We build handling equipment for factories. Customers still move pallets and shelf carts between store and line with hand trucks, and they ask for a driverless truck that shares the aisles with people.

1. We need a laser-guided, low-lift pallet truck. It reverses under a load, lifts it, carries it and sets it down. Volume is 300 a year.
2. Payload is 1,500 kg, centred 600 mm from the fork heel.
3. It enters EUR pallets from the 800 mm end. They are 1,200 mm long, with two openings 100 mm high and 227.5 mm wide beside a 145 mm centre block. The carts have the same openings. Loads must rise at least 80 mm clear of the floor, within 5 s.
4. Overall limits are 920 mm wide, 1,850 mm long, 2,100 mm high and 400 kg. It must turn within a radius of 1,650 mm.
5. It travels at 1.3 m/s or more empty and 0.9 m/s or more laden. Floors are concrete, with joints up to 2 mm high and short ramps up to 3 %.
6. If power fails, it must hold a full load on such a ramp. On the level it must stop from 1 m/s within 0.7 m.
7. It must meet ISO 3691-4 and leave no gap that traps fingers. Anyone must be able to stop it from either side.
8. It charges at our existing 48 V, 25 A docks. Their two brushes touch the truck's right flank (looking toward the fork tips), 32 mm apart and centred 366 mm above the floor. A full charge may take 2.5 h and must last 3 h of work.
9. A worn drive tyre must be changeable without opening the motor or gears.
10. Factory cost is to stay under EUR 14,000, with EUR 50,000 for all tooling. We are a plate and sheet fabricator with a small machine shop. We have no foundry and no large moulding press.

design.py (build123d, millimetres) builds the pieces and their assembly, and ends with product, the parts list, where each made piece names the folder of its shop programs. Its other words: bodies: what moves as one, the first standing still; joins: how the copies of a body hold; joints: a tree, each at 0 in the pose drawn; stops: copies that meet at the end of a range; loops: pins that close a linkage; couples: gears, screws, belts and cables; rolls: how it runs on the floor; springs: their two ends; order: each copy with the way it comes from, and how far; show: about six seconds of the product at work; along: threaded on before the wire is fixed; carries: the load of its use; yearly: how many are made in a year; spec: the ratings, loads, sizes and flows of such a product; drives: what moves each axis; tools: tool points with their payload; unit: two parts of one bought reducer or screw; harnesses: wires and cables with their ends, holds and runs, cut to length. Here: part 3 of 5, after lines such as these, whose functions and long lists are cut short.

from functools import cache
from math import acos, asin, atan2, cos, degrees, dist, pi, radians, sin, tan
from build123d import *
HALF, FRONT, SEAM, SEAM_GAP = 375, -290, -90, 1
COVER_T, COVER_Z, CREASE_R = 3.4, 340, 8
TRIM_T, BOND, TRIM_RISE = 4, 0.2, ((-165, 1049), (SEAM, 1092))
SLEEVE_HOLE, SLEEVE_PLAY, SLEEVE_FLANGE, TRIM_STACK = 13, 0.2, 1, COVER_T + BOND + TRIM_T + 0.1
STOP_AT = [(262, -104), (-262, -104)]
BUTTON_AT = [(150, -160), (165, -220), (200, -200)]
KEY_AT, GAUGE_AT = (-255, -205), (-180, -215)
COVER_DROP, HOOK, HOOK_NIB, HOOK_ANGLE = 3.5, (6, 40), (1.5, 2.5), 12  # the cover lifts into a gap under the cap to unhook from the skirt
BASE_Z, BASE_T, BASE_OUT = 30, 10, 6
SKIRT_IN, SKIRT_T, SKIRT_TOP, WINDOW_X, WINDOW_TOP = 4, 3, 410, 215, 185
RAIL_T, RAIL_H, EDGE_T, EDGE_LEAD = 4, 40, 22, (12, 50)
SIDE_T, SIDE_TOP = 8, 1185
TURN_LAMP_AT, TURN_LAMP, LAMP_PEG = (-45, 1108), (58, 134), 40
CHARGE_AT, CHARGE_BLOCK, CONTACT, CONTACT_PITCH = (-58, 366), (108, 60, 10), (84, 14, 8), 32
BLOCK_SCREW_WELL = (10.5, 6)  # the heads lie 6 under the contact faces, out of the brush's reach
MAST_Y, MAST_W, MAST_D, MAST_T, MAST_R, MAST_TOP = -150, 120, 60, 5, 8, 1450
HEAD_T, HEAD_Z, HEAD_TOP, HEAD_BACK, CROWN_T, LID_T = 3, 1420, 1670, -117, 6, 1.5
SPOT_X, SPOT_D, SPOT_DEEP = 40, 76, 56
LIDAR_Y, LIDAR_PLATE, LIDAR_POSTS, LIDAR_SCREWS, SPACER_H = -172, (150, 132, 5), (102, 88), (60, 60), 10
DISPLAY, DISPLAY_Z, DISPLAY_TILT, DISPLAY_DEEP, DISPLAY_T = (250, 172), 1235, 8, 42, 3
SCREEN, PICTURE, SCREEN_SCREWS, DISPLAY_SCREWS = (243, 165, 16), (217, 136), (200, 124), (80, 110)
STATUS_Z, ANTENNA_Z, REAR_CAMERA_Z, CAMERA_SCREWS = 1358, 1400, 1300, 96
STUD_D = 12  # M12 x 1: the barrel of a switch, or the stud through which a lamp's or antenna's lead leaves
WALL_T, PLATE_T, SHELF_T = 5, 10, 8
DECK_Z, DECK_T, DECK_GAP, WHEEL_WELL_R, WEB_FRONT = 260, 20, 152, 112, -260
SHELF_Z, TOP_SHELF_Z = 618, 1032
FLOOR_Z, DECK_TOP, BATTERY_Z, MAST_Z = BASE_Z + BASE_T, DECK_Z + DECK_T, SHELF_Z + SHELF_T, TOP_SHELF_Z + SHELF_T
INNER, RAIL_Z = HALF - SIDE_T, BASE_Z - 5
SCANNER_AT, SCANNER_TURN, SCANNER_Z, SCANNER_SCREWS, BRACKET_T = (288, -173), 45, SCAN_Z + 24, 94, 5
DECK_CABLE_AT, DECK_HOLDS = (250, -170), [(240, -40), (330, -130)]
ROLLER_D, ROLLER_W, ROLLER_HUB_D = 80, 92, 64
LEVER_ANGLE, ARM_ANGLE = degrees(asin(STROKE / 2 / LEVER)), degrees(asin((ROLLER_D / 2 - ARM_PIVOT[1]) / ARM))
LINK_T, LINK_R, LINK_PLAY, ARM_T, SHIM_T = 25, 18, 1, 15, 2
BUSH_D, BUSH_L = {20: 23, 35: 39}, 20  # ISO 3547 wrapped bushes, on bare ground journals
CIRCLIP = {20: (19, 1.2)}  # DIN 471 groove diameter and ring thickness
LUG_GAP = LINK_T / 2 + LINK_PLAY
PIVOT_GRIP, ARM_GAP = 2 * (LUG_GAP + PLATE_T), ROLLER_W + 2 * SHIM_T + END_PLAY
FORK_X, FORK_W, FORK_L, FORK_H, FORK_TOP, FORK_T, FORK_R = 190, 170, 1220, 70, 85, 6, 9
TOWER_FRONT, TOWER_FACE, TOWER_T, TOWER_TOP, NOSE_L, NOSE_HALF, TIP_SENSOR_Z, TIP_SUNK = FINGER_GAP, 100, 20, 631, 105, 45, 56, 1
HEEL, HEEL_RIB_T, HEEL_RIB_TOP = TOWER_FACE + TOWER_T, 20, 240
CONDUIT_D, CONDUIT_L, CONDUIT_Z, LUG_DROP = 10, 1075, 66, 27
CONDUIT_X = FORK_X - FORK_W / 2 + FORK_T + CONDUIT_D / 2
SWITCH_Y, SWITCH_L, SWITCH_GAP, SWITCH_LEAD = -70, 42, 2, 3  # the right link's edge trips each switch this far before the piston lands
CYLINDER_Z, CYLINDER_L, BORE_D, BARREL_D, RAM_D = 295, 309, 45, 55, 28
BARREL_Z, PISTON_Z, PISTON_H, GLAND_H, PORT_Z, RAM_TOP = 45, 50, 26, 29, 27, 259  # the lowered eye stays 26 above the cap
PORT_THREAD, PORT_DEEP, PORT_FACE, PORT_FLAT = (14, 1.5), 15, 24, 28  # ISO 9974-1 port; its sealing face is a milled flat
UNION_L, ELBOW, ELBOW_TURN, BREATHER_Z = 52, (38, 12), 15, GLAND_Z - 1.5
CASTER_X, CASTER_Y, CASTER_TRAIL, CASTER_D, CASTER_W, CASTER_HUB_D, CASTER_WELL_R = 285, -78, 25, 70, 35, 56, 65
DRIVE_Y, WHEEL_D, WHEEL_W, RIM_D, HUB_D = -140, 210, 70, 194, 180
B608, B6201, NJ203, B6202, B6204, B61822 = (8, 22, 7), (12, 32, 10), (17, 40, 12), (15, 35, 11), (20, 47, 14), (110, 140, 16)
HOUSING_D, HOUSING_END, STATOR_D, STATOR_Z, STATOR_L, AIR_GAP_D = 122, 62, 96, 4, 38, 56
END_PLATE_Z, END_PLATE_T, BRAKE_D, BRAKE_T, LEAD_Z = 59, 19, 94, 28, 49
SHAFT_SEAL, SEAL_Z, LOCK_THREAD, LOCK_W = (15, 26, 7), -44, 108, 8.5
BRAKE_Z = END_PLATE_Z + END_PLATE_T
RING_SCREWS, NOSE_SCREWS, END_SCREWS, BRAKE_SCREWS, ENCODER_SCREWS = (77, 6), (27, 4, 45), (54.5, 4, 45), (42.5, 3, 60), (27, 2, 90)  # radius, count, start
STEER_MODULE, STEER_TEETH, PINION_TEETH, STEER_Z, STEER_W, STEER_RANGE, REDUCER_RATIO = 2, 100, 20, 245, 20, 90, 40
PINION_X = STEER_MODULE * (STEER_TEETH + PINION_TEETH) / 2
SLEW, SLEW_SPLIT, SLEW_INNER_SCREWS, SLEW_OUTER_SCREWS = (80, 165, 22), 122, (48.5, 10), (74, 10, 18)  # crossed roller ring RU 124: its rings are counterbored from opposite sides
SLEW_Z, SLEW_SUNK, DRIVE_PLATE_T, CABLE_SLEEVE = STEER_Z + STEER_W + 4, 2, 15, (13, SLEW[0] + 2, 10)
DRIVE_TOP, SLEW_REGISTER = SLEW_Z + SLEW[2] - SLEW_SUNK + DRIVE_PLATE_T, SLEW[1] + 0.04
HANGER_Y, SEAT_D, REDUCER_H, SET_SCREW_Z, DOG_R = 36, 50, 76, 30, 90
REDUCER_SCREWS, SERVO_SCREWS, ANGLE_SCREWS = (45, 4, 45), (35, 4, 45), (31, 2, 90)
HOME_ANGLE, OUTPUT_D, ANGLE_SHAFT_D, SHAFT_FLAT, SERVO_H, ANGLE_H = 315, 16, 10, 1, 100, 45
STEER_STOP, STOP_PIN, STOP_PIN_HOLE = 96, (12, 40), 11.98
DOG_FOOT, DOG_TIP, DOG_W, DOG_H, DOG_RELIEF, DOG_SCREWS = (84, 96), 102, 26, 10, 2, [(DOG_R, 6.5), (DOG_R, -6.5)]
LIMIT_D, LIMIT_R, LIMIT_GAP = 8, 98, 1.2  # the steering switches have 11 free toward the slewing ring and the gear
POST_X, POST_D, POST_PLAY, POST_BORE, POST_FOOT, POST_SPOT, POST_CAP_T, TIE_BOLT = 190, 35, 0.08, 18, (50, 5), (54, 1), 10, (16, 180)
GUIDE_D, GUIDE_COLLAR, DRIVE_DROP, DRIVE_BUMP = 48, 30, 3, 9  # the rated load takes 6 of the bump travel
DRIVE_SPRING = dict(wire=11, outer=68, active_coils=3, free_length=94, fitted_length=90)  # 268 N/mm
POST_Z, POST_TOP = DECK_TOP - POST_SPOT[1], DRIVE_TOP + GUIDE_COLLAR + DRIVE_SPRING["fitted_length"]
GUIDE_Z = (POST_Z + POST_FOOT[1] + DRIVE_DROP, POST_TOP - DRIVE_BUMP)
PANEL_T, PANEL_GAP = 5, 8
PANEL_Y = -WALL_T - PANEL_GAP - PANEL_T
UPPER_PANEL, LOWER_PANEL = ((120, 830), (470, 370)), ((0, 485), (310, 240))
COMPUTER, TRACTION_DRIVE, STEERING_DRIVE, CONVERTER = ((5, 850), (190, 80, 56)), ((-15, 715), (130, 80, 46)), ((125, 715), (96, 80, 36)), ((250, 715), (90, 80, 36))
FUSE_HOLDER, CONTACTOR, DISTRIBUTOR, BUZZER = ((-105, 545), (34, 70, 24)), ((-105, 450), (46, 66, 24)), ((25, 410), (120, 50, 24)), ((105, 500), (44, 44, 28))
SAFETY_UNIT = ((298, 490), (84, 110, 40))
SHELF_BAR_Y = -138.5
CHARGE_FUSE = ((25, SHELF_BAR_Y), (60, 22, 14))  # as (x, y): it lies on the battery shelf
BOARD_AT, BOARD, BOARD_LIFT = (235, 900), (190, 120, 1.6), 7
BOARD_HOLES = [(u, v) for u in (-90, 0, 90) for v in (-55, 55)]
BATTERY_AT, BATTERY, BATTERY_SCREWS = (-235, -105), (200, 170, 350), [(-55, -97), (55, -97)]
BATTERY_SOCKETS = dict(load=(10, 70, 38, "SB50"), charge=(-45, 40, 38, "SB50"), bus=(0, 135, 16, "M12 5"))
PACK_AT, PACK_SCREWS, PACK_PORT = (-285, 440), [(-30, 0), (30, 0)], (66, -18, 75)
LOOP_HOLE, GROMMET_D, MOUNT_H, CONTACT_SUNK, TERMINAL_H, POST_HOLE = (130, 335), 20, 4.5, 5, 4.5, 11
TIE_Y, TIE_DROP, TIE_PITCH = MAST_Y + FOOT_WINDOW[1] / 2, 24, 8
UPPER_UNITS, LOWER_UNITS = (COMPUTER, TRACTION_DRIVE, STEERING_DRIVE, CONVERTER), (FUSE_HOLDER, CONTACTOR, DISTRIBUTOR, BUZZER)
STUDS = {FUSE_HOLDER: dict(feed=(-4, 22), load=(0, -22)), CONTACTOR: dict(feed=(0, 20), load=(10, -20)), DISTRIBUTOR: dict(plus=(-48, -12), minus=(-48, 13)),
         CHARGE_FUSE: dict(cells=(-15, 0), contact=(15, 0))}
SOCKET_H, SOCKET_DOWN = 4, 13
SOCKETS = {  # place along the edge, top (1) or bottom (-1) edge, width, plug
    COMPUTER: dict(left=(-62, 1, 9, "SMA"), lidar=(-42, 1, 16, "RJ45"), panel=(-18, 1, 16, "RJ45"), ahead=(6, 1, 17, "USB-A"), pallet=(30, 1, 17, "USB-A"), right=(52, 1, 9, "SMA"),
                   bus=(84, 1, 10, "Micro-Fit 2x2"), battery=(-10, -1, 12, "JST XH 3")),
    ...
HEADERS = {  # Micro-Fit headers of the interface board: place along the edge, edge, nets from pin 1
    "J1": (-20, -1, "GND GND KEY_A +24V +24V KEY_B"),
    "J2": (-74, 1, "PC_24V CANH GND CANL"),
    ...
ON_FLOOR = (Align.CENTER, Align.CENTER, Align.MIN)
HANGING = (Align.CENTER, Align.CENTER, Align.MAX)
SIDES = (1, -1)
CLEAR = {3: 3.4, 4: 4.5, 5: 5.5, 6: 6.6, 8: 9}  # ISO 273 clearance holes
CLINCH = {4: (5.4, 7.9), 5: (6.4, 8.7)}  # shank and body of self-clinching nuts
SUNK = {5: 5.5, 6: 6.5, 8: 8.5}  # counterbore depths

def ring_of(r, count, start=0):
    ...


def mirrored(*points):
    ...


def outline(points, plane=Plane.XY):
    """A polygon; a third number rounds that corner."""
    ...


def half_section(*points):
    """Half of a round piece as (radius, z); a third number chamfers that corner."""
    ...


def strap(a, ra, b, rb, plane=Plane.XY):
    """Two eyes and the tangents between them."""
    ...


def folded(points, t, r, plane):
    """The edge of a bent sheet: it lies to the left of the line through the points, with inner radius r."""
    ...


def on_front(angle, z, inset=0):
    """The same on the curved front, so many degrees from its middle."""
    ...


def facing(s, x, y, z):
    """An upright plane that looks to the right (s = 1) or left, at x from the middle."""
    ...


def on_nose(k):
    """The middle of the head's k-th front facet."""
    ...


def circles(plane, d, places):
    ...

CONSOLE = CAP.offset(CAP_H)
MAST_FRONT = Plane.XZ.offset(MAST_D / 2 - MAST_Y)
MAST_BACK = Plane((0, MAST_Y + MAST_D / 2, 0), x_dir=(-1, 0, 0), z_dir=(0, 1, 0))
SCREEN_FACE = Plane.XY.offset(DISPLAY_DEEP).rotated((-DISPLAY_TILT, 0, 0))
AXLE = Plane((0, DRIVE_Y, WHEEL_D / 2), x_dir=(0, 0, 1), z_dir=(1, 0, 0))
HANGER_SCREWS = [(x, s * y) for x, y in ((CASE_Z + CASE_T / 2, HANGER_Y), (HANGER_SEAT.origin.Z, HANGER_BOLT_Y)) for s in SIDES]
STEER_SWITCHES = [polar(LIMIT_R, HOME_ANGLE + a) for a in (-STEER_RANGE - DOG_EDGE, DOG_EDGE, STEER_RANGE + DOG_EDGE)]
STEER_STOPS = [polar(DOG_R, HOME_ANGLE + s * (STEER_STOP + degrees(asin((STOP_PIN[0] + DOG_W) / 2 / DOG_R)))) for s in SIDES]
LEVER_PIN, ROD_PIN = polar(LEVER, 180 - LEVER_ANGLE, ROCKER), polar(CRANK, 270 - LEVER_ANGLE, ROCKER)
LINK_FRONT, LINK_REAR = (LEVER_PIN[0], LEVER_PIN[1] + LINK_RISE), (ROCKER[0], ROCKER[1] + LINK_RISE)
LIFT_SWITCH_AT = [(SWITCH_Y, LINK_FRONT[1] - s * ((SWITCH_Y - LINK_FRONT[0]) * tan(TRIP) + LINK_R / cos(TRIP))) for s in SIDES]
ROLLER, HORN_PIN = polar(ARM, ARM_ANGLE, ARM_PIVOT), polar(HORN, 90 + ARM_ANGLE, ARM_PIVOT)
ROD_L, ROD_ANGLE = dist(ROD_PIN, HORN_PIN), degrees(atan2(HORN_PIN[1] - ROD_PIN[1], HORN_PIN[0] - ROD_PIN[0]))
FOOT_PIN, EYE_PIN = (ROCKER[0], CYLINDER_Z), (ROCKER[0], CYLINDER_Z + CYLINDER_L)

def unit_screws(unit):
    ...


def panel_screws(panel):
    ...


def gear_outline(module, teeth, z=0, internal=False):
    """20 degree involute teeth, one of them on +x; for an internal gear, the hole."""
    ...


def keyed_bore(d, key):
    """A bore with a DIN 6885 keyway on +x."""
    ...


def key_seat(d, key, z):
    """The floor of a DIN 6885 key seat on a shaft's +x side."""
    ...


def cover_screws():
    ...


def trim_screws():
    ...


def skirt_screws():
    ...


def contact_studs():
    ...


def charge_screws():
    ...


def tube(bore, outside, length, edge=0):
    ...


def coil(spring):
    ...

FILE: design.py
def make_motor_encoder():
    with BuildPart() as part:
        with BuildSketch():
            SlotOverall(2 * ENCODER_SCREWS[0] + 12, 14, rotation=90)
        extrude(amount=3)
        Cylinder(22, 20, align=ON_FLOOR)
        with Locations((22, 0, 12)):
            Box(2 * SOCKET_H, 12, 7)
        Cylinder(8, 17, align=ON_FLOOR, mode=Mode.SUBTRACT)
        with Locations(ring_of(*ENCODER_SCREWS)):
            Hole(CLEAR[4] / 2)
    return part.part


def make_encoder_hub():
    return tube(8, 15.6, 14)


def make_shaft_seal():
    return tube(SHAFT_SEAL[0] - 0.8, SHAFT_SEAL[1] + 0.2, SHAFT_SEAL[2])


# ---------------------------------------------------------------- steering and suspension

def make_steering_gear():
    step = SLEW_Z - STEER_Z
    with BuildPart() as part:
        extrude(gear_outline(STEER_MODULE, STEER_TEETH), STEER_W, dir=(0, 0, 1))
        revolve(half_section((0, STEER_W), (SLEW_SPLIT / 2 - 4, STEER_W), (SLEW_SPLIT / 2 - 4, step), (SLEW[0] / 2 - 0.02, step), (SLEW[0] / 2 - 0.02, step + 4, 0.5), (0, step + 4)), Axis.Z)
        revolve(half_section((0, 0), (38, 0), (35, 3), (35, step + 4), (0, step + 4)), Axis.Z, mode=Mode.SUBTRACT)
        with Locations(ring_of(*SLEW_INNER_SCREWS)):
            Hole(5 / 2)
        with Locations(Plane.XY.offset(STEER_W)), Locations(HANGER_SCREWS):
            CounterBoreHole(CLEAR[8] / 2, 7, SUNK[8])
        with Locations(Rot(0, 0, HOME_ANGLE)), Locations(DOG_SCREWS):
            Hole(5 / 2)
    return part.part


def make_steering_dog():
    """Its foot meets the stop pins; its tip passes over the pinion's teeth and under the switches."""
    heel, toe = DOG_FOOT
    with BuildPart() as part:
        extrude(outline([(heel, 0), (toe, 0), (toe, DOG_RELIEF), (DOG_TIP, DOG_RELIEF), (DOG_TIP, DOG_H), (heel, DOG_H)], Plane.XZ), DOG_W / 2, both=True)
        with Locations(Plane.XY.offset(DOG_H)), Locations(DOG_SCREWS):
            CounterBoreHole(CLEAR[5] / 2, 4.75, SUNK[5])
    return part.part


def make_slewing_inner_ring():
    with BuildPart() as part:
        revolve(half_section((SLEW[0] / 2, 0, 0.5), (SLEW_SPLIT / 2, 0), (SLEW_SPLIT / 2, 7), (SLEW_SPLIT / 2 + 4, 11), (SLEW_SPLIT / 2, 15), (SLEW_SPLIT / 2, SLEW[2]), (SLEW[0] / 2, SLEW[2], 0.5)), Axis.Z)
        with Locations(Plane.XY.offset(SLEW[2])), Locations(ring_of(*SLEW_INNER_SCREWS)):
            CounterBoreHole(CLEAR[5] / 2, 4.75, SUNK[5])
    return part.part


def make_slewing_outer_ring():
    r = SLEW_SPLIT / 2 + 0.05
    with BuildPart() as part:
        revolve(half_section((r, 0), (SLEW[1] / 2, 0, 1), (SLEW[1] / 2, SLEW[2], 1), (r, SLEW[2]), (r, 15), (r + 4, 11), (r, 7)), Axis.Z)
        with Locations(-Plane.XY), Locations(ring_of(*SLEW_OUTER_SCREWS)):
            CounterBoreHole(CLEAR[5] / 2, 4.75, SUNK[5])
    return part.part


def make_cable_sleeve():
    return tube(*CABLE_SLEEVE)


def make_drive_plate():
    with BuildPart() as part:
        for s in SIDES:
            extrude(strap((0, 0), 104, (s * POST_X, 0), 36), -DRIVE_PLATE_T)
        Hole(SLEW_SPLIT / 2 + 2)
        extrude(circles(Plane.XY.offset(-DRIVE_PLATE_T), SLEW_REGISTER, [(0, 0)]), SLEW_SUNK, mode=Mode.SUBTRACT)
        for places, d in ((mirrored((POST_X, 0)), GUIDE_D), (mirrored((PINION_X, 0)), SEAT_D), (ring_of(*SLEW_OUTER_SCREWS), 5), (STEER_SWITCHES, LIMIT_D),
                          (STEER_STOPS, STOP_PIN_HOLE)):
            with Locations(places):
                Hole(d / 2)
        with Locations((PINION_X, 0)), Locations(ring_of(*REDUCER_SCREWS)):
            Hole(5 / 2)
        with Locations((-PINION_X, 0)), Locations(ring_of(*ANGLE_SCREWS)):
            Hole(4 / 2)
    return part.part


def hubbed_pinion(bore, screw):
    with BuildPart() as part:
        extrude(gear_outline(STEER_MODULE, PINION_TEETH), STEER_W + 2, dir=(0, 0, 1))
        revolve(half_section((0, 0), (bore / 2 + 8, 0), (bore / 2 + 8, SET_SCREW_Z + 8, 0.5), (0, SET_SCREW_Z + 8)), Axis.Z)
        Hole(bore / 2)
        extrude(circles(Plane.YZ, screw, [(0, SET_SCREW_Z)]), -20, mode=Mode.SUBTRACT)
    return part.part


def make_steering_pinion():
    with BuildPart() as part:
        add(hubbed_pinion(OUTPUT_D, 5))
        extrude(keyed_bore(OUTPUT_D, 5), 50, mode=Mode.SUBTRACT)
    return part.part


def make_encoder_gear():
    return hubbed_pinion(ANGLE_SHAFT_D, 4)


def make_reducer():
    with BuildPart() as part:
        revolve(half_section((0, -5), (SEAT_D / 2 - 0.02, -5, 0.5), (SEAT_D / 2 - 0.02, 0), (30, 0), (30, REDUCER_H), (0, REDUCER_H)), Axis.Z)
        with BuildSketch():
            RectangleRounded(76, 76, 6)
        extrude(amount=8)
        with BuildSketch(Plane.XY.offset(REDUCER_H)):
            RectangleRounded(61, 61, 8)
        extrude(amount=-24)
        revolve(half_section((0, -5), (OUTPUT_D / 2 + 0.03, -5), (OUTPUT_D / 2 + 0.03, 17.9), (23, 17.9), (23, 30.1), (16.5, 30.1), (16.5, 40.1), (12.05, 40.1), (12.05, REDUCER_H - 4),
                             (SEAT_D / 2, REDUCER_H - 4), (SEAT_D / 2, REDUCER_H), (0, REDUCER_H)), Axis.Z, mode=Mode.SUBTRACT)
        extrude(circles(Plane.XY.offset(REDUCER_H), 5, ring_of(*SERVO_SCREWS)), -15, mode=Mode.SUBTRACT)
        with Locations(ring_of(*REDUCER_SCREWS)):
            Hole(CLEAR[5] / 2)
    return part.part


def make_reducer_output():
    with BuildPart() as part:
        revolve(half_section((0, -52), (OUTPUT_D / 2 - 0.01, -52, 1), (OUTPUT_D / 2 - 0.01, 18), (22, 18), (22, 30), (0, 30)), Axis.Z)
        with BuildSketch(key_seat(OUTPUT_D, 5, -35)):
            SlotOverall(28, 4.98)
        extrude(amount=5)
    return part.part


def make_reducer_sun():
    with BuildPart() as part:
        revolve(half_section((0, 30.5), (16, 30.5), (16, 40), (12, 40), (12, REDUCER_H - 6), (0, REDUCER_H - 6)), Axis.Z)
        extrude(Pos(0, 0, REDUCER_H) * keyed_bore(14, 5), -30, mode=Mode.SUBTRACT)
    return part.part


def make_steering_motor():
    with BuildPart() as part:
        with BuildSketch():
            RectangleRounded(60, 60, 6)
        extrude(amount=78)
        extrude(circles(Plane.XY.offset(8), 22, ring_of(40, 4, 45)), 70, mode=Mode.SUBTRACT)
        revolve(half_section((0, -3), (SEAT_D / 2 - 0.02, -3, 0.5), (SEAT_D / 2 - 0.02, 78), (27, 78), (27, SERVO_H, 3), (0, SERVO_H)), Axis.Z)
        revolve(half_section((0, -3), (7.03, -3), (7.03, 14.9), (15.5, 14.9), (15.5, 65.1), (0, 65.1)), Axis.Z, mode=Mode.SUBTRACT)
        with Locations(ring_of(*SERVO_SCREWS)):
            Hole(CLEAR[5] / 2)
    return part.part


def make_steering_rotor():
    with BuildPart() as part:
        revolve(half_section((0, -28), (7, -28, 0.5), (7, 15), (15, 15), (15, 65), (0, 65)), Axis.Z)
        with BuildSketch(key_seat(14, 5, -17)):
            SlotOverall(18, 4.98)
        extrude(amount=5)
    return part.part


def make_angle_encoder():
    r = ANGLE_SHAFT_D / 2 + 0.03
    with BuildPart() as part:
        revolve(half_section((r, -5), (SEAT_D / 2 - 0.02, -5, 0.5), (SEAT_D / 2 - 0.02, 0), (36, 0), (36, 3), (23, 3), (23, ANGLE_H, 2), (0, ANGLE_H), (0, 20.1), (15, 20.1), (15, 14.9), (r, 14.9)), Axis.Z)
        with Locations(ring_of(*ANGLE_SCREWS)):
            Hole(CLEAR[4] / 2)
    return part.part


def make_angle_encoder_shaft():
    r = ANGLE_SHAFT_D / 2 - 0.01
    with BuildPart() as part:
        revolve(half_section((0, -45), (r, -45, 0.5), (r, 15), (14, 15), (14, 20), (0, 20)), Axis.Z)
        with Locations((-r, 0, -20)):
            Box(2 * SHAFT_FLAT, ANGLE_SHAFT_D, 25, align=HANGING, mode=Mode.SUBTRACT)
    return part.part


def make_guide_post():
    """It has 1 of room round its tie bolt, and so finds its place in the sleeve before the bolt clamps its foot to the deck."""
    r, bore, (foot, thick), top = (POST_D - POST_PLAY) / 2, POST_BORE / 2, POST_FOOT, POST_TOP - POST_Z
    with BuildPart() as part:
        revolve(half_section((bore, 0), (foot / 2, 0, 0.5), (foot / 2, thick, 0.5), (r, thick), (r, top, 1.5), (bore, top)), Axis.Z)
    return part.part


def make_post_cap():
    return tube(TIE_BOLT[0] + 1, DRIVE_SPRING["outer"], POST_CAP_T)


def make_guide_sleeve():
    """Welded into the drive plate, whose top is z = 0, and then bored for a bush at each end."""
    (low, top), bore, spigot = (z - DRIVE_TOP for z in GUIDE_Z), BUSH_D[POST_D] / 2, GUIDE_D / 2 - 0.15
    with BuildPart() as part:
        revolve(half_section((bore, low, 0.5), (spigot, low, 0.5), (spigot, 0), (27, 0), (27, GUIDE_COLLAR - 10), (31, GUIDE_COLLAR - 6), (31, GUIDE_COLLAR),
                             (22.25, GUIDE_COLLAR), (22.25, top, 0.5), (bore, top, 0.5)), Axis.Z)
    return part.part


def make_drive_spring():
    return coil(DRIVE_SPRING)


# ---------------------------------------------------------------- electrics

def equipment_plate(panel, units, standoffs=()):
    (x, z), size = panel
    with BuildPart() as part:
        with BuildSketch():
            RectangleRounded(*size, 8)
            with Locations((-x, -z)):
                for places, d in ((panel_screws(panel), CLEAR[5]), ([p for unit in units for p in unit_screws(unit)], 4), (standoffs, 4.2)):
                    for place in places:
                        with Locations(place):
                            Circle(d / 2, mode=Mode.SUBTRACT)
        extrude(amount=-PANEL_T)
    return part.part


def make_control_plate():
    return equipment_plate(UPPER_PANEL, UPPER_UNITS, [(BOARD_AT[0] + u, BOARD_AT[1] + v) for u, v in BOARD_HOLES])


def make_power_plate():
    return equipment_plate(LOWER_PANEL, LOWER_UNITS)


def cased_unit(unit, fins=0):
    """A bought case with a fixing flange, its sockets and its M6 studs."""
    (x, z), (w, h, deep) = unit
    with BuildPart() as part:
        with BuildSketch():
            RectangleRounded(w + 24, h, 4)
            with Locations([(u - x, v - z) for u, v in unit_screws(unit)]):
                Circle(CLEAR[4] / 2, mode=Mode.SUBTRACT)
        extrude(amount=3)
        Box(w, h, deep, align=ON_FLOOR)
        chamfer(part.edges().group_by(Axis.Z)[-1], 1.5)
        if fins:
            with Locations((0, 0, deep)), GridLocations(9, 0, fins, 1):
                Box(5, h, 10, mode=Mode.SUBTRACT)
        for u, edge, width, _ in SOCKETS.get(unit, {}).values():
            with Locations((u, edge * h / 2, deep - SOCKET_DOWN)):
                Box(width, 2 * SOCKET_H, 12)
        for place in STUDS.get(unit, {}).values():
            with Locations((*place, deep)):
                Cylinder(3, 11, align=ON_FLOOR)
            with BuildSketch(Plane.XY.offset(deep + 2)), Locations(place):
                RegularPolygon(5, 6, major_radius=False)
            extrude(amount=5)
    return part.part


def make_computer():
    return cased_unit(COMPUTER, 19)


def make_traction_drive():
    return cased_unit(TRACTION_DRIVE, 13)


def make_steering_drive():
    return cased_unit(STEERING_DRIVE, 9)


def make_converter():
    return cased_unit(CONVERTER, 9)


def make_fuse_holder():
    return cased_unit(FUSE_HOLDER)


def make_charge_fuse():
    return cased_unit(CHARGE_FUSE)


def make_contactor():
    return cased_unit(CONTACTOR)


def make_distributor():
    return cased_unit(DISTRIBUTOR)


def make_horn():
    return cased_unit(BUZZER, 3)


def make_safety_controller():
    return cased_unit(SAFETY_UNIT)


def make_interface_board():
    with BuildPart() as part:
        with BuildSketch():
            Rectangle(*BOARD[:2])
            with Locations(BOARD_HOLES):
                Circle(1.6, mode=Mode.SUBTRACT)
            for u, edge, nets in HEADERS.values():
                row = 3 * (len(nets.split()) // 2 - 1)
                with Locations((u, edge * (BOARD[1] / 2 - 4.7))), GridLocations(row - 4.3, 0, 1 + (row > 6), 1):
                    Circle(1.5, mode=Mode.SUBTRACT)  # Micro-Fit pegs
        extrude(amount=BOARD[2])
    return part.part


def make_battery():
    w, deep, h = BATTERY
    with BuildPart() as part:
        with BuildSketch():
            RectangleRounded(w, deep, 8)
        extrude(amount=h)
        extrude(outline(mirrored((70, -deep / 2 - 22, 6), (70, 0))), 4)
        with Locations(BATTERY_SCREWS):
            Hole(CLEAR[8] / 2)
        extrude(folded(mirrored((60, h), (60, h + 34)), 8, 8, Plane.XZ), 10, both=True)
        for y, z, width, _ in BATTERY_SOCKETS.values():
            with Locations((w / 2, y, z)):
                Box(2 * SOCKET_H, width, 20)
    return part.part

def make_charge_block():
    with BuildPart() as part:
        with BuildSketch():
            RectangleRounded(*CHARGE_BLOCK[:2], 6)
        extrude(amount=CHARGE_BLOCK[2])
        with GridLocations(0, CONTACT_PITCH, 1, 2):
            Hole(POST_HOLE / 2)
        with BuildSketch(Plane.XY.offset(CHARGE_BLOCK[2])), GridLocations(0, CONTACT_PITCH, 1, 2):
            RectangleRounded(CONTACT[0] + 0.4, CONTACT[1] + 0.4, 4.2)
        extrude(amount=-CONTACT_SUNK, mode=Mode.SUBTRACT)
        with Locations([(y - CHARGE_AT[0], 0, CHARGE_BLOCK[2]) for y, _ in charge_screws()]):
            CounterBoreHole(CLEAR[5] / 2, BLOCK_SCREW_WELL[0] / 2, BLOCK_SCREW_WELL[1])
    return part.part


def make_charge_contact():
    with BuildPart() as part:
        with BuildSketch():
            RectangleRounded(*CONTACT[:2], 4)
        extrude(amount=CONTACT[2])
        Hole(6 / 2)
    return part.part


def make_insulating_bush():
    top = TERMINAL_H - 1.5 - SLEEVE_PLAY
    with BuildPart() as part:
        revolve(half_section((POST_HOLE / 2, 0.2 - SIDE_T), (9, 0.2 - SIDE_T, 0.5), (9, 0), (14, 0), (14, top, 0.5), (POST_HOLE / 2, top)), Axis.Z)
    return part.part


def make_contact_post():
    """Carries the current and the screw's squeeze from the cable lug to the contact."""
    low, r = CONTACT_SUNK - CHARGE_BLOCK[2] - SIDE_T, POST_HOLE / 2 - 0.15
    with BuildPart() as part:
        revolve(half_section((CLEAR[6] / 2, low), (r, low, 0.3), (r, TERMINAL_H - 1.5), (8, TERMINAL_H - 1.5), (8, TERMINAL_H, 0.3), (CLEAR[6] / 2, TERMINAL_H)), Axis.Z)
    return part.part


def sensor_barrel(d):
    """The sensing face is z = 0."""
    with BuildPart() as part:
        revolve(half_section((0, 0), (d / 2, 0, 0.5), (d / 2, SWITCH_L - 4), (d / 3, SWITCH_L), (0, SWITCH_L)), Axis.Z)
    return part.part


def make_proximity_switch():
    return sensor_barrel(STUD_D)


def make_steering_switch():
    return sensor_barrel(LIMIT_D)


def make_tip_sensor():
    return make_proximity_switch()


def make_grommet():
    r = GROMMET_D / 2
    with BuildPart() as part:
        revolve(half_section((r - 3, -2, 1), (r + 1, -2, 1), (r + 1, 0), (r, 0), (r, WALL_T), (r + 3, WALL_T), (r + 3, WALL_T + 2, 1), (r - 3, WALL_T + 2, 1)), Axis.Z)
    return part.part


def make_tie_mount():
    with BuildPart() as part:
        Box(19, 19, 1.5, align=ON_FLOOR)
        Box(10, 10, MOUNT_H, align=ON_FLOOR)
        with Locations((0, 0, 1.5)):
            Box(5, 10, 1.6, align=ON_FLOOR, mode=Mode.SUBTRACT)
    return part.part


# ---------------------------------------------------------------- standard parts

@cache
def bearing_inner(size):
    bore, outside, width = size
    return tube(bore, bore + 0.32 * (outside - bore), width)


@cache
def bearing_outer(size):
    bore, outside, width = size
    return tube(bore + 0.32 * (outside - bore) + 0.6, outside, width, 0.3)


@cache
def bush(d, length=BUSH_L):
    return tube(d + 0.02, BUSH_D[d] + 0.05, length)


@cache
def circlip(d):
    root, thickness = CIRCLIP[d]
    with BuildPart() as part:
        with BuildSketch():
            Circle(root / 2 + 2 + d / 20)
            with Locations(mirrored((2 + d / 30, root / 2 + 2 + d / 40))):
                Circle(1.6 + d / 40)
            Circle(root / 2, mode=Mode.SUBTRACT)
            Rectangle(1 + d / 40, d, align=(Align.CENTER, Align.MIN), mode=Mode.SUBTRACT)
        extrude(amount=thickness)
    return part.part


@cache
def cap_screw(d, length):
    head, key = {3: (5.5, 2.5), 4: (7, 3), 5: (8.5, 4), 6: (10, 5), 8: (13, 6)}[d]
    with BuildPart() as part:
        revolve(half_section((0, -length), (d / 2, -length, 0.5), (d / 2, 0), (head / 2, 0), (head / 2, d, d / 10), (0, d)), Axis.Z)
        with BuildSketch(Plane.XY.offset(d)):
            RegularPolygon(key / 2, 6, major_radius=False)
        extrude(amount=-0.55 * d, mode=Mode.SUBTRACT)
    return part.part


@cache
def button_screw(d, length):
    head, key, h = {4: 7.6, 5: 9.5, 8: 14}[d], {4: 2.5, 5: 3, 8: 5}[d], 0.55 * d
    with BuildPart() as part:
        revolve(half_section((0, -length), (d / 2, -length, 0.5), (d / 2, 0), (head / 2, 0), (head / 2, 0.15 * h), (0.45 * head, 0.4 * h), (0.22 * head, h), (0, h)), Axis.Z)
        with BuildSketch(Plane.XY.offset(h)):
            RegularPolygon(key / 2, 6, major_radius=False)
        extrude(amount=-0.6 * h, mode=Mode.SUBTRACT)
    return part.part


@cache
def nut(d, across, height):
    with BuildPart() as part:
        with BuildSketch():
            RegularPolygon(across / 2, 6, major_radius=False)
            Circle(d / 2, mode=Mode.SUBTRACT)
        extrude(amount=height)
    return part.part


@cache
def clinch_nut(d):
    shank, body = (size / 2 for size in CLINCH[d])
    with BuildPart() as part:
        revolve(half_section((d / 2, -0.9), (shank, -0.9), (shank, 0), (body, 0), (body, 2), (d / 2, 2)), Axis.Z)
    return part.part


@cache
def plain_pin(d, low, high):
    with BuildPart() as part:
        revolve(half_section((0, low), (d / 2, low, 0.5), (d / 2, high, 0.5), (0, high)), Axis.Z)
    return part.part


@cache
def hex_bolt(d, length):
    with BuildPart() as part:
        revolve(half_section((0, -length), (d / 2, -length, 1), (d / 2, 0), (0, 0)), Axis.Z)
        with BuildSketch():
            RegularPolygon(0.75 * d, 6, major_radius=False)
        extrude(amount=0.625 * d)
    return part.part


# ---------------------------------------------------------------- places

def across(x, at, way=1):
    """z along the truck's width, through the point (y, z); x points to the rear."""
    return Plane((x, *at), x_dir=(0, 1, 0), z_dir=(way, 0, 0)).location


def on_wall(at, y=PANEL_Y):
    return Plane.XZ.offset(-y).location * Pos(*at)


FLIP = Rot(180, 0, 0)
WHEEL = AXLE.location
STEER = Pos(0, DRIVE_Y, 0)
SERVO, ANGLE = STEER * Pos(PINION_X, 0, DRIVE_TOP), STEER * Pos(-PINION_X, 0, DRIVE_TOP)
HALF_TOOTH = Rot(0, 0, 180 / PINION_TEETH)
PINION_DROP = Pos(0, 0, STEER_Z - 1 - DRIVE_TOP)
CYLINDER = Pos(0, *FOOT_PIN)
UNION = on_wall((0, CYLINDER_Z + PORT_Z), FOOT_PIN[0] - PORT_FACE)
HOSE_END = UNION * Pos(0, 0, UNION_L) * Rot(0, 0, -ELBOW_TURN)
POSTS = [STEER * Pos(s * POST_X, 0) for s in SIDES]
LEVER_TURN = Rot(-LEVER_ANGLE, 0, 0)
RODS = [Pos(s * FORK_X, *ROD_PIN) * Rot(ROD_ANGLE, 0, 0) for s in SIDES]
ROLLERS = [across(s * FORK_X, ROLLER, s) for s in SIDES]
CASTER_AXLE = (CASTER_Y + CASTER_TRAIL, CASTER_D / 2)
CASTERS = [across(s * CASTER_X, CASTER_AXLE, s) for s in SIDES]
STEMS = [Pos(s * CASTER_X, CASTER_Y, 0) for s in SIDES]
IDLER_BEARINGS = [place * Pos(0, 0, z) for places, w in ((ROLLERS, ROLLER_W), (CASTERS, CASTER_W)) for place in places for z in (-w / 2, w / 2 - B6204[2])]
IDLER_SHIMS = [place * Pos(0, 0, z) for places, w in ((ROLLERS, ROLLER_W), (CASTERS, CASTER_W)) for place in places for z in (-w / 2 - SHIM_T, w / 2)]
PIVOTS = [across(s * FORK_X, at, s) for at in (LEVER_PIN, LINK_FRONT, LINK_REAR) for s in SIDES]
CYLINDER_PINS = [across(0, at) for at in (FOOT_PIN, EYE_PIN)]
CLEVIS_PINS, HORN_PINS = ([across(s * FORK_X, at, s) for s in SIDES] for at in (ROD_PIN, HORN_PIN))
LUG_X = [s * (FORK_X + k * (LUG_GAP + PLATE_T / 2)) for s in SIDES for k in SIDES]
NOSES = [Pos(s * FORK_X, HEEL + FORK_L - NOSE_L, FORK_TOP) for s in SIDES]
TIPS = [on_wall((s * FORK_X, TIP_SENSOR_Z), HEEL + FORK_L - TIP_SUNK) for s in SIDES]
PALLET_SENSOR = on_wall((0, TIP_SENSOR_Z), HEEL - TIP_SUNK)
SCANNERS = [Pos(s * SCANNER_AT[0], SCANNER_AT[1], SCANNER_Z) * Rot(0, 0, s * SCANNER_TURN) * Plane.XZ.location for s in SIDES]
TABS = [p.offset(-COVER_T).location * Rot(0, 0, 90 * s) for p, s in zip(cover_screws(), SIDES)]
TABS += [p.offset(-t).location for planes, t in ((trim_screws(), TRIM_STACK), (skirt_screws()[:2], SKIRT_T), (skirt_screws()[2:], SKIRT_T + 0.1)) for p in planes]
HOOKS = [on_front(s * HOOK_ANGLE, SKIRT_TOP, COVER_T + BOND).location for s in SIDES]
CHARGER = facing(1, HALF, *CHARGE_AT).location
CONTACTS = [CHARGER * Pos(0, s * CONTACT_PITCH / 2, CHARGE_BLOCK[2] - CONTACT_SUNK) for s in SIDES]
INSULATORS = [across(INNER, at, -1) for at in contact_studs()]
TURN_LAMPS = [facing(s, HALF, *TURN_LAMP_AT).location for s in SIDES]
LIFT_SWITCHES = [across(FORK_X + LINK_T / 2 + SWITCH_GAP, at) for at in LIFT_SWITCH_AT]
LIMIT_SWITCHES = [STEER * Pos(*at, STEER_Z + STEER_W + DOG_H + LIMIT_GAP) for at in STEER_SWITCHES]
DOG = STEER * Pos(0, 0, STEER_Z + STEER_W) * Rot(0, 0, HOME_ANGLE)
PACK = on_wall(PACK_AT, -WALL_T)
CELLS, FUSE = Pos(*BATTERY_AT, BATTERY_Z), Pos(*CHARGE_FUSE[0], BATTERY_Z)
PCB = on_wall(BOARD_AT, PANEL_Y - BOARD_LIFT)
DESK = CONSOLE.location
HOUSING = MAST_FRONT.location * Pos(0, DISPLAY_Z)
GLASS = HOUSING * SCREEN_FACE.location
STATUS = MAST_FRONT.location * Pos(0, STATUS_Z)
SPOTS = [on_nose(0).location * Pos(s * SPOT_X, 0) for s in SIDES]
CAMERAS = [on_nose(2).location, MAST_BACK.location * Pos(0, REAR_CAMERA_Z)]
ANTENNAS = [facing(s, MAST_W / 2, MAST_Y, ANTENNA_Z).location for s in SIDES]
CROWN = Pos(0, LIDAR_Y, HEAD_TOP)
LEVELLER = CROWN * Pos(0, 0, CROWN_T + SPACER_H)
LIDAR = LEVELLER * Pos(0, 0, LIDAR_PLATE[2])


# ---------------------------------------------------------------- wiring
# 48 V, 50 A: battery, main fuse, contactor, distributor; from there the traction drive (30 A), the pump (30 A) and the steering drive (10 A).
# A relay and 47 ohms on the board (J12) charge the drives before the contactor closes.
# 24 V, 6 A: converter, on the 7.5 A control fuse and switched by the key. Quick fuses on the interface board part it:
# computer 3 A, safety circuit 2 A, lidar and touch panel 1.6 A, lamps and horn 1.6 A, drives' logic 1 A, fork sensors 0.5 A, console 0.5 A.
# The safety controller reads both stop buttons, both scanners and the contact edge, and picks each scanner's field from the drives' safe speed and angle.
# A warning field slows the truck. A protective field or the edge drops HALT: the drives ramp down, then lose STO_A and STO_B, and the brake shuts; they stay awake.
# LIFT_OK, which feeds pump contactor and lowering valve, drops at once. Only a stop button or a fault opens the contactor (MAIN), whose mirror contact is read back.
# Traction motor, brake and encoder: traction drive, "Traction". Steering motor and encoder: steering drive, "Steering motor" and "Steering encoder".
# Angle encoder and steering switches: steering drive, "Steering sensors". Tip and pallet sensors, pressure switch, horn and coils: J5, "Lift".
# Scanners and contact edge: safety controller, "Base". Lift switches: safety controller, by their own leads.
# Buttons, key and gauge: J8 and J10. Lamps: J7, J9 and J11. Lidar, touch panel, cameras and antennas: computer, by their own leads.
# Lidar and touch panel take their 24 V from J13, "Head". Charging, 25 A: contacts, a 30 A fuse beside the battery, and its switched charge port.
# An overweight load opens the relief valve; when the forks miss the upper switch for 6 s, the computer lowers them and reports it.

RIGHT, LEFT, REAR, AHEAD, UP, DOWN = (1, 0, 0), (-1, 0, 0), (0, 1, 0), (0, -1, 0), (0, 0, 1), (0, 0, -1)
UNIT_NAMES = dict(zip((*UPPER_UNITS, *LOWER_UNITS, SAFETY_UNIT), ("Computer", "Traction drive", "Steering drive", "Converter", "Fuse holder", "Contactor", "Distributor", "Horn", "Safety controller")))
COLOURS = {"48V": "red", "BATTERY": "red", "BUS": "orange", "0V": "black", "24V": "brown", "5V": "red", "GND": "blue", "CANH": "yellow", "CANL": "green"}
M8_PINS = (1, 3, 4)  # IEC 61076-2-104: supply, 0 V, output
MOUNTS = []


def out_of(place, s=1):
    return tuple(Plane(place).z_dir * s)


def spot(place, *at):
    return tuple((place * Pos(*at)).position)


def end(copy, by, at, out, **more):
    return {"on": copy, "by": by, "at": list(at), "out": list(out), **more}


def lead(copy, place, z, by="lead", **more):
    """Wires that leave a unit along its axis, at z."""
    return end(copy, by, spot(place, 0, 0, z), out_of(place, 1 if z > 0 else -1), **more)


def socket(unit, name, **more):
    ((x, z), (_, h, deep)), (u, edge, _, plug) = unit, SOCKETS[unit][name]
    back = -WALL_T if unit == SAFETY_UNIT else PANEL_Y
    return end(UNIT_NAMES[unit] + "-1", plug, (x + u, back - deep + SOCKET_DOWN, z + edge * (h / 2 + SOCKET_H)), (0, 0, edge), row=RIGHT, keyed="labels", **more)


def stud(unit, name, out):
    ((x, z), (_, _, deep)), (u, v) = unit, STUDS[unit][name]
    return end(UNIT_NAMES[unit] + "-1", "ring M6", (x + u, PANEL_Y - deep, z + v), out, row=AHEAD)


def battery_socket(name):
    y, z, _, plug = BATTERY_SOCKETS[name]
    return end("Battery-1", plug, spot(CELLS, BATTERY[0] / 2 + SOCKET_H, y, z), RIGHT, row=REAR, keyed="housing colours")


def header(ref, **more):
    return {"board": "Interface board-1", "ref": ref, "keyed": "labels", **more}


def tie(host, at, normal, along, d):
    """A bundle d across, tied to a mount that is stuck on the host."""
    MOUNTS.append((Plane(at, x_dir=along, z_dir=normal).location, host))
    return {"tie": f"Tie mount-{len(MOUNTS)}", "at": list(Vector(at) + Vector(normal) * (MOUNT_H + d / 2 + 0.2)), "along": along}


def plate_tie(x, z, d, along=UP):
    return tie("Control plate-1" if z > SHELF_Z else "Power plate-1", (x, PANEL_Y, z), AHEAD, along, d)


def wall_tie(x, z, d, along=UP):
    return tie("Back wall-1", (x, -WALL_T, z), AHEAD, along, d)


def bridge_tie(k, d):
    return {"tie": "Tie plate-1", "at": [(k - 3.5) * TIE_PITCH, TIE_Y - d / 2 - 0.2, TOP_SHELF_Z - TIE_DROP], "along": UP}


def wires(a, b, nets, size, amps, first=1, pins=range(1, 25)):
    """From pin `first` of a onward, to these pins of b."""
    return [[net, f"{a}.{first + k}", f"{b}.{pins[k]}", f"{size} {COLOURS.get(net.split('_')[-1].lstrip('+'), 'white')}", amps] for k, net in enumerate(nets.split())]


def cable(kind, d, cores):
    a, b = (name.split(".")[0] for name in cores[0][1:3])
    return {"kind": kind, "d": d, "from": a, "to": b, "cores": [[net, p.split(".")[1], q.split(".")[1], size.split()[-1], amps] for net, p, q, size, amps in cores]}


def encoder_cable(a, b, supply):
    return cable("2x2x0.14 screened twisted pair robot cable", 4, wires(a, b, f"{supply} GND A B SCREEN", "0.14 mm2", 0.1))


def from_board(ref, first, count, to, amps=0.1, size="0.25 mm2", **pins):
    return wires(ref, to, " ".join(HEADERS[ref][2].split()[first - 1:first - 1 + count]), size, amps, first, **pins)


def scanner_wires(hand, first):
    signals = " ".join(f"{hand[0].upper()}_{name}" for name in ("OSSD_A", "OSSD_B", "WARN", "FIELD_A1", "FIELD_A2", "FIELD_B1", "FIELD_B2"))
    return wires("unit", hand, "SAFE_24V GND " + signals, "0.25 mm2", 0.2, first)


def harness(name, after, ends, runs, holds=None, **conductors):
    return {"name": name, "after": after, "ends": ends, "holds": holds or {}, "runs": runs, **conductors}


def covered(cover, *via):
    return {"via": list(via), "cover": cover}


WIRED, DRIVEN, POWERED, RAISED = "Pack screw-1", "@drive unit", "Battery screw-1", "Foot screw-1"
TIE_Z, TRUNK_Z, DECK_TRUNK_Z = 560, 354, DECK_TOP + 12
LINK_WAY = Vector(82, 0, -32).normalized()
WEB_FACE = FORK_X + PIVOT_GRIP / 2
HARNESSES = [
    harness("Main link", WIRED, dict(a=stud(FUSE_HOLDER, "load", LEFT), b=stud(CONTACTOR, "feed", LEFT)), [["a", 90, "b"]], wires=wires("a", "b", "+48V", "10 mm2 silicone", 45)),
    harness("Distributor feed", WIRED, dict(a=stud(CONTACTOR, "load", LINK_WAY), b=stud(DISTRIBUTOR, "plus", -LINK_WAY)), [["a", 58, "b"]],
            wires=wires("a", "b", "+48V", "10 mm2 silicone", 45)),
    harness("Traction supply", WIRED, dict(a=socket(DISTRIBUTOR, "traction"), b=socket(TRACTION_DRIVE, "dc")), [["a", 112, "t", 105, "b"]], dict(t=plate_tie(-28, TIE_Z, 9.7)),
            wires=wires("a", "b", "+48V 0V", "4 mm2 silicone", 22)),
    harness("Steering supply", WIRED, dict(a=socket(DISTRIBUTOR, "steering"), b=socket(STEERING_DRIVE, "dc")), [["a", 112, "t", 108, "b"]], dict(t=plate_tie(66, TIE_Z, 5.1)),
            wires=wires("a", "b", "+48V 0V", "1 mm2", 6)),
    harness("Control supply", WIRED, dict(plus=socket(FUSE_HOLDER, "control"), minus=socket(DISTRIBUTOR, "control"), dc=socket(CONVERTER, "dc"), J12=header("J12")),
            [["plus", 80, "t1", 136, "t2", 130, "t3", 65, "dc"], ["minus", 116, "t0", 112, "t2"], ["t2", 235, "t4", 100, "J12"]],
            dict(t0=plate_tie(40, TIE_Z, 4.7), t1=plate_tie(-72, 656, 4.7, RIGHT), t2=plate_tie(62, 656, 5.6, RIGHT), t3=plate_tie(190, 656, 4.7, RIGHT), t4=plate_tie(192, 768, 4.7)),
            wires=wires("dc", "plus", "BATTERY", "0.75 mm2", 3.5) + wires("dc", "minus", "0V", "0.75 mm2", 3.5, 2)
            + from_board("J12", 1, 1, "plus", 1, "0.75 mm2", pins=[2]) + from_board("J12", 2, 1, "minus", 1, "0.75 mm2", pins=[2])),
    harness("Pump supply", WIRED, dict(a=socket(DISTRIBUTOR, "pump"), b=end("Power pack-1", "screw", spot(PACK, 43, 15, 126), RIGHT, row=UP, pitch=10)),
            [["a", 325, [-20, -58, 348], [-110, -95, 420], [-185, -120, 462], "b"]], wires=wires("a", "b", "+48V 0V", "4 mm2 silicone", 22)),
    harness("Board supply", WIRED, dict(J1=header("J1"), b=socket(CONVERTER, "out")), [["J1", 70, "b"]], wires=from_board("J1", 1, 6, "b", 3, "0.5 mm2")),
    harness("Computer bus", WIRED, dict(J2=header("J2"), b=socket(COMPUTER, "bus")), [covered("twisted", "J2", 155, [135, -45, 990], "b")], wires=from_board("J2", 1, 4, "b", 1.6, "0.5 mm2")),
    harness("Traction bus", WIRED, dict(J3=header("J3"), b=socket(TRACTION_DRIVE, "bus")), [covered("twisted", "J3", 90, "t", 95, "b")], dict(t=plate_tie(95, 790, 4.9, RIGHT)),
            wires=from_board("J3", 1, 8, "b", 0.3)),
    harness("Steering bus", WIRED, dict(J4=header("J4"), b=socket(STEERING_DRIVE, "bus")), [covered("twisted", "J4", 75, "b")], wires=from_board("J4", 1, 8, "b", 0.3)),
    harness("Safety link", WIRED, dict(J6=header("J6"), b=socket(SAFETY_UNIT, "link")), [covered("twisted", "J6", 80, "t0", 87, "t1", 135, "b")],
            dict(t0=plate_tie(342, 770, 7), t1=plate_tie(342, 685, 7)), wires=from_board("J6", 1, 16, "b", 1.4)),
    *[harness(f"Lift {name} switch", WIRED, dict(a=socket(SAFETY_UNIT, name), b=lead(f"Proximity switch-{n + 1}", LIFT_SWITCHES[n], SWITCH_L)), [covered("sleeve", "a", length, "b")],
              wires=wires("a", "b", f"SAFE_24V GND LIFT_{name.upper()}", "0.25 mm2", 0.1)) for n, (name, length) in enumerate((("down", 125), ("up", 80)))],
    harness("Turn lamps", WIRED, dict(J9=header("J9"), right=lead("Turn lamp-1", TURN_LAMPS[0], -16, "M8 3"), left=lead("Turn lamp-2", TURN_LAMPS[1], -16, "M8 3")),
            [["J9", 125, "t0", 150, "right"], ["t0", 145, "t1", 147, "t2", 147, "t3", 145, "left"]],
            dict(t0=wall_tie(213, 1085, 3.5), **{f"t{k}": wall_tie(235 - 145 * k, 1115, 2.9, RIGHT) for k in (1, 2, 3)}),
            wires=from_board("J9", 1, 2, "right", pins=M8_PINS) + from_board("J9", 3, 2, "left", pins=M8_PINS)),
    harness("Base", WIRED,
            dict(unit=socket(SAFETY_UNIT, "base"), edge=lead("Contact edge-1", on_front(*EDGE_LEAD, -BASE_OUT - RAIL_T).location, 0, "M8 3"),
                 **{hand: lead(f"Scanner-{n}", SCANNERS[n - 1] * Pos(0, 16), 0, "M12 12") for n, hand in ((1, "right"), (2, "left"))}),
            [covered("braid", "unit", 80, "t3"), covered("braid", "t3", 145, "t4", 160, [*DECK_CABLE_AT, DECK_Z], "t5"), ["t5", 135, "right"], ["t5", 138, "t6", 95, "edge"],
             covered("braid", "t3", 220, "t7", 131, "t8", 161, "t9", 145, "t10", 160, [-DECK_CABLE_AT[0], DECK_CABLE_AT[1], DECK_Z], "t11"), ["t11", 135, "left"]],
            dict(t3=wall_tie(312, 350, 8.4), t4=tie("Deck-1", (DECK_CABLE_AT[0], -100, DECK_TOP), UP, REAR, 6.4), t5=tie("Lever web-1", (WEB_FACE, -150, 225), RIGHT, UP, 6.4),
                 t6=tie("Lever web-1", (WEB_FACE, -180, 95), RIGHT, UP, 2.9), **{f"t{k}": wall_tie(x, DECK_TRUNK_Z, 5.8, RIGHT) for k, x in enumerate((130, 0, -160), 7)},
                 t10=tie("Deck-1", (-DECK_CABLE_AT[0], -100, DECK_TOP), UP, REAR, 5.8), t11=tie("Lever web-3", (-WEB_FACE, -150, 225), LEFT, UP, 5.8)),
            wires=scanner_wires("right", 1) + scanner_wires("left", 10) + wires("unit", "edge", "EDGE_A EDGE_B", "0.25 mm2", 0.1, 19, M8_PINS)),
    harness("Pressure hose", "Hose elbow-1",
            dict(pump=end("Power pack-1", "fitting", spot(PACK, *PACK_PORT), RIGHT),
                 ram=end("Hose union-1", "fitting", spot(HOSE_END, -ELBOW[0], 0, ELBOW[1]), -Plane(HOSE_END).x_dir, drawn="Hose elbow-1")),
            [["ram", 240, "pump"]], cables=[{"kind": "hydraulic hose 11x6, 225 bar", "d": 11, "from": "pump", "to": "ram"}]),
    harness("Lift", "Pivot circlip-8",
            dict(J5=header("J5", fitted_in_place=True), horn=socket(BUZZER, "feed"), coil=socket(CONTACTOR, "coil"), pallet=lead("Pallet sensor-1", PALLET_SENSOR, SWITCH_L),
                 **{name: lead(f"Tip sensor-{n + 1}", TIPS[n], SWITCH_L, "M8 3", fitted_in_place=True, keyed="labels") for n, name in enumerate(("right", "left"))},
                 pack=end("Power pack-1", "screw", spot(PACK, 50, -10, 30), RIGHT, row=UP, pitch=5)),
            [covered("braid", "J5", 95, "t0", 87, "t1", 175, "t2", 125, "t3", 100, "t4", 262, "t5", 97, "t6"), ["t4", 160, "horn"], ["t5", 85, "coil"],
             ["t6", 120, "pack"], covered("braid", "t4", 130, [LOOP_HOLE[0], -WALL_T / 2, LOOP_HOLE[1]], "fixed", 300, [100, 50, 480], "moving", 202, "heel"),
             covered("sleeve", "heel", 150, [55, TOWER_FACE - 10, CONDUIT_Z], [20, 62, TIP_SENSOR_Z], "pallet"),
             *[covered("sleeve", "heel", length, *[[s * CONDUIT_X, y, CONDUIT_Z] for y in (TOWER_FACE - 22, HEEL + 20, HEEL + CONDUIT_L)], hand)
               for s, hand, length in ((1, "right", 1312), (-1, "left", 1448))]],
            dict(t0=plate_tie(319, 770, 8.8), t1=plate_tie(319, 685, 8.8), t2=wall_tie(228, 550, 8.8), t3=wall_tie(228, 430, 8.8), t4=wall_tie(190, TRUNK_Z, 8.8, RIGHT),
                 t5=wall_tie(-70, TRUNK_Z, 6.4, RIGHT), t6=wall_tie(-165, TRUNK_Z, 5.2, RIGHT), fixed=tie("Back wall-1", (LOOP_HOLE[0], 0, 390), REAR, UP, 5.8),
                 moving=tie("Tower plate-1", (70, TOWER_FACE, 330), AHEAD, UP, 5.8), heel=tie("Tower plate-1", (70, TOWER_FACE, 130), AHEAD, UP, 5.8)),
            wires=[w for first, to in ((1, "right"), (4, "left")) for w in from_board("J5", first, 3, to, 0.1, "0.25 mm2 flex", pins=M8_PINS)]
            + [w for first, count, to, amps in ((7, 3, "pallet", 0.1), (10, 2, "horn", 0.2), (12, 4, "coil", 0.3), (16, 7, "pack", 0.7))
               for w in from_board("J5", first, count, to, amps, "0.25 mm2 flex")]),
    harness("Traction", "Motor key-1",
            dict(**{name: socket(TRACTION_DRIVE, name, fitted_in_place=True, after=DRIVEN) for name in ("motor", "brake", "encoder")},
                 stator=end("Traction stator-1", "lead", spot(WHEEL, STATOR_D / 2 - 5, 0, LEAD_Z), UP),
                 coil=end("Brake-1", "JST XH 2", spot(WHEEL, BRAKE_D / 2 + SOCKET_H, 0, BRAKE_Z + 21), UP, row=REAR, fitted_in_place=True, after="Encoder screw-1"),
                 sensor=end("Motor encoder-1", "JST PH 5", spot(WHEEL, 22 + SOCKET_H, 0, BRAKE_Z + BRAKE_T + 12), UP, row=REAR, fitted_in_place=True, after="Encoder screw-1")),
            [covered("shrink", "stator", 37, "inner"), {"via": ["inner", 110, [LEAD_Z - 2, DRIVE_Y, 215], [24, DRIVE_Y, 234], "sleeve"], "dressed": True}, ["coil", 34, "outer"],
             ["sensor", 72, "outer", 153, [END_PLATE_Z + END_PLATE_T / 2, DRIVE_Y + 8, 222], [24, DRIVE_Y + 12, 240], "sleeve"],
             covered("spiral", "sleeve", 350, "t"), ["t", 105, "motor"], ["t", 110, "brake"], ["t", 115, "encoder"]],
            dict(inner=tie("Hanger-1", spot(WHEEL, 80, 0, END_PLATE_Z), LEFT, UP, 10), outer=tie("Hanger-1", spot(WHEEL, 78, 0, BRAKE_Z), RIGHT, UP, 4.5),
                 sleeve={"by": "Cable sleeve-1", "at": spot(STEER, 0, 0, SLEW_Z + 9), "along": UP, "after": "Cable sleeve-1"}, t=plate_tie(10, TIE_Z, 13.4) | {"after": DRIVEN}),
            wires=wires("motor", "stator", "U V W", "4 mm2 silicone", 22) + wires("brake", "coil", "BRAKE GND", "0.25 mm2 flex", 0.9), cables=[encoder_cable("encoder", "sensor", "+5V")]),
    harness("Steering motor", DRIVEN, dict(a=socket(STEERING_DRIVE, "motor"), b=lead("Steering motor-1", SERVO * Pos(-4, 8), REDUCER_H + SERVO_H)), [["b", 235, "a"]],
            cables=[cable("4x0.75 screened cable", 6.9, wires("a", "b", "U V W PE", "0.75 mm2", 6))]),
    harness("Steering encoder", DRIVEN, dict(a=socket(STEERING_DRIVE, "encoder"), b=lead("Steering motor-1", SERVO * Pos(12, -4), REDUCER_H + SERVO_H)), [["b", 235, "a"]],
            cables=[encoder_cable("a", "b", "+5V")]),
    harness("Steering sensors", DRIVEN,
            dict(angle=socket(STEERING_DRIVE, "angle"), limits=socket(STEERING_DRIVE, "limits"), sensor=lead("Angle encoder-1", ANGLE, ANGLE_H),
                 **{f"s{n}": lead(f"Steering switch-{n}", place, SWITCH_L) for n, place in enumerate(LIMIT_SWITCHES, 1)}),
            [covered("sleeve", "sensor", 260, [0, -180, 375], "t0"), *[covered("sleeve", name, length, "t0") for name, length in (("s1", 215), ("s2", 130), ("s3", 155))],
             covered("braid", "t0", 225, [85, -105, 520], "t1"), ["t1", 90, "angle"], ["t1", 90, "limits"]],
            dict(t0=tie("Steering motor-1", spot(SERVO, -30, 0, REDUCER_H + 40), LEFT, UP, 6.9), t1=plate_tie(104, TIE_Z + 20, 6.9)),
            cables=[encoder_cable("angle", "sensor", "+24V")], wires=[w for n in (1, 2, 3) for w in wires("limits", f"s{n}", f"+24V GND LIMIT_{n}", "0.25 mm2", 0.1, 3 * n - 2)]),
    harness("Battery", POWERED, dict(a=battery_socket("load"), plus=stud(FUSE_HOLDER, "feed", (0.8, 0, 0.6)), minus=stud(DISTRIBUTOR, "minus", UP)),
            [["a", 165, "plus"], ["a", 225, "t", 100, "minus"]], dict(t=plate_tie(-55, 520, 6.5)),
            wires=wires("a", "plus", "+48V", "10 mm2 silicone", 45) + wires("a", "minus", "0V", "10 mm2 silicone", 45, 2)),
    harness("Battery bus", POWERED, dict(a=battery_socket("bus"), b=socket(COMPUTER, "battery")), [covered("twisted", "a", 125, "b")], wires=wires("a", "b", "GND CANH CANL", "0.25 mm2", 0.1, 3)),
    harness("Charging", POWERED,
            dict(a=battery_socket("charge"), **{name: end(f"Contact screw-{n}", "ring M6", spot(INSULATORS[n - 1], 0, 0, TERMINAL_H), out, row=LEFT)
                                                for n, name, out in ((1, "plus", UP), (2, "minus", (0, -0.8, 0.6)))},
                 **{name: end("Charge fuse-1", "ring M6", spot(FUSE, *STUDS[CHARGE_FUSE][name], CHARGE_FUSE[1][2]), out, row=UP) for name, out in (("cells", LEFT), ("contact", RIGHT))}),
            [["a", 110, "cells"], ["a", 250, [25, SHELF_BAR_Y - 22, BATTERY_Z + 22], "t0"], ["contact", 90, "t0"],
             covered("sleeve", "t0", 95, "t1", 285, [325, -65, SHELF_Z], "t2"), ["t2", 90, "plus"], ["t2", 135, "minus"]],
            dict(t0=tie("Battery shelf-1", (135, SHELF_BAR_Y, BATTERY_Z), UP, RIGHT, 10.3), t1=tie("Battery shelf-1", (220, -120, BATTERY_Z), UP, RIGHT, 10.3),
                 t2=tie("Right side plate-1", (INNER, -65, 480), LEFT, UP, 10.3)),
            wires=wires("a", "cells", "+48V", "4 mm2 silicone", 25) + wires("contact", "plus", "CHARGE_48V", "4 mm2 silicone", 25) + wires("a", "minus", "0V", "4 mm2 silicone", 25, 2)),
    harness("Right console", "Panel nut-1",
            dict(J10=header("J10", after="@console"), stop=lead("Stop button-1", DESK * Pos(*STOP_AT[0]), -38, "solder"),
                 **{f"b{n}": lead(f"Push button-{n}", DESK * Pos(*at), -38, "solder") for n, at in enumerate(BUTTON_AT, 1)}),
            [covered("braid", "J10", 105, "y"), ["y", 100, "stop"], ["y", 150, "b1"], ["y", 170, "b2"], ["y", 135, "b3"]], dict(y={"at": [245, -90, 1035], "along": [-0.3, -0.6, 0.7]}),
            wires=from_board("J10", 1, 4, "stop") + [w for n in (1, 2, 3) for w in from_board("J10", 3 + 2 * n, 2, f"b{n}")]),
    harness("Left console", "Panel nut-1",
            dict(J8=header("J8", after="@console"), stop=lead("Stop button-2", DESK * Pos(*STOP_AT[1]), -38, "solder"), key=lead("Key switch-1", DESK * Pos(*KEY_AT), -38, "solder"),
                 gauge=lead("Battery gauge-1", DESK * Pos(*GAUGE_AT), -30, "solder")),
            [covered("braid", "J8", 125, "t0", 232, "t1", 165, "y"), ["y", 115, "stop"], ["y", 130, "key"], ["y", 135, "gauge"]],
            dict(t0=plate_tie(150, 1003, 6.1, RIGHT) | {"after": "@console"}, t1=plate_tie(-80, 1003, 6.1, RIGHT) | {"after": "@console"}, y={"at": [-205, -100, 1040], "along": [-0.4, -0.5, 0.7]}),
            wires=from_board("J8", 1, 4, "gauge") + from_board("J8", 5, 2, "key") + from_board("J8", 7, 4, "stop")),
    harness("Head", RAISED,
            dict(J7=header("J7", fitted_in_place=True), right=lead("Spot lamp-1", SPOTS[0], -12, "M8 3"), left=lead("Spot lamp-2", SPOTS[1], -12, "M8 3"),
                 J13=header("J13", fitted_in_place=True), lidar=lead("Lidar-1", LIDAR * Pos(10, 0), 0), panel=lead("Touch panel-1", GLASS * Pos(8, 0), -SCREEN[2])),
            [covered("braid", "J7", 248, "foot", 438, [18, MAST_Y + 10, MAST_Z], "top"), ["top", 80, "right"], ["top", 110, "left"],
             covered("braid", "J13", 230, "t", 135, "foot"), covered("sleeve", "top", 270, "lidar"), covered("sleeve", "foot", 280, [12, MAST_Y, MAST_Z], [7, MAST_Y - MAST_D / 2, DISPLAY_Z], "panel")],
            dict(t=tie("Top shelf-1", (112, -70, TOP_SHELF_Z), DOWN, RIGHT, 4.1), foot=bridge_tie(6, 5.6), top=tie("Mast-1", (30, MAST_Y + MAST_D / 2 - MAST_T, MAST_TOP - 12), AHEAD, UP, 4.9)),
            wires=from_board("J7", 1, 2, "right", 0.3, pins=M8_PINS) + from_board("J7", 3, 2, "left", 0.3, pins=M8_PINS)
            + from_board("J13", 1, 2, "lidar", 0.5) + from_board("J13", 3, 2, "panel", 0.4)),
    harness("Status lamp", RAISED, dict(J11=header("J11", fitted_in_place=True), lamp=lead("Status lamp-1", STATUS, -8)),
            [covered("braid", "J11", 255, "foot", 366, [26, MAST_Y + 4, MAST_Z], [26, MAST_Y, STATUS_Z - 60], "lamp")], dict(foot=bridge_tie(7, 4.1)), wires=from_board("J11", 1, 4, "lamp")),
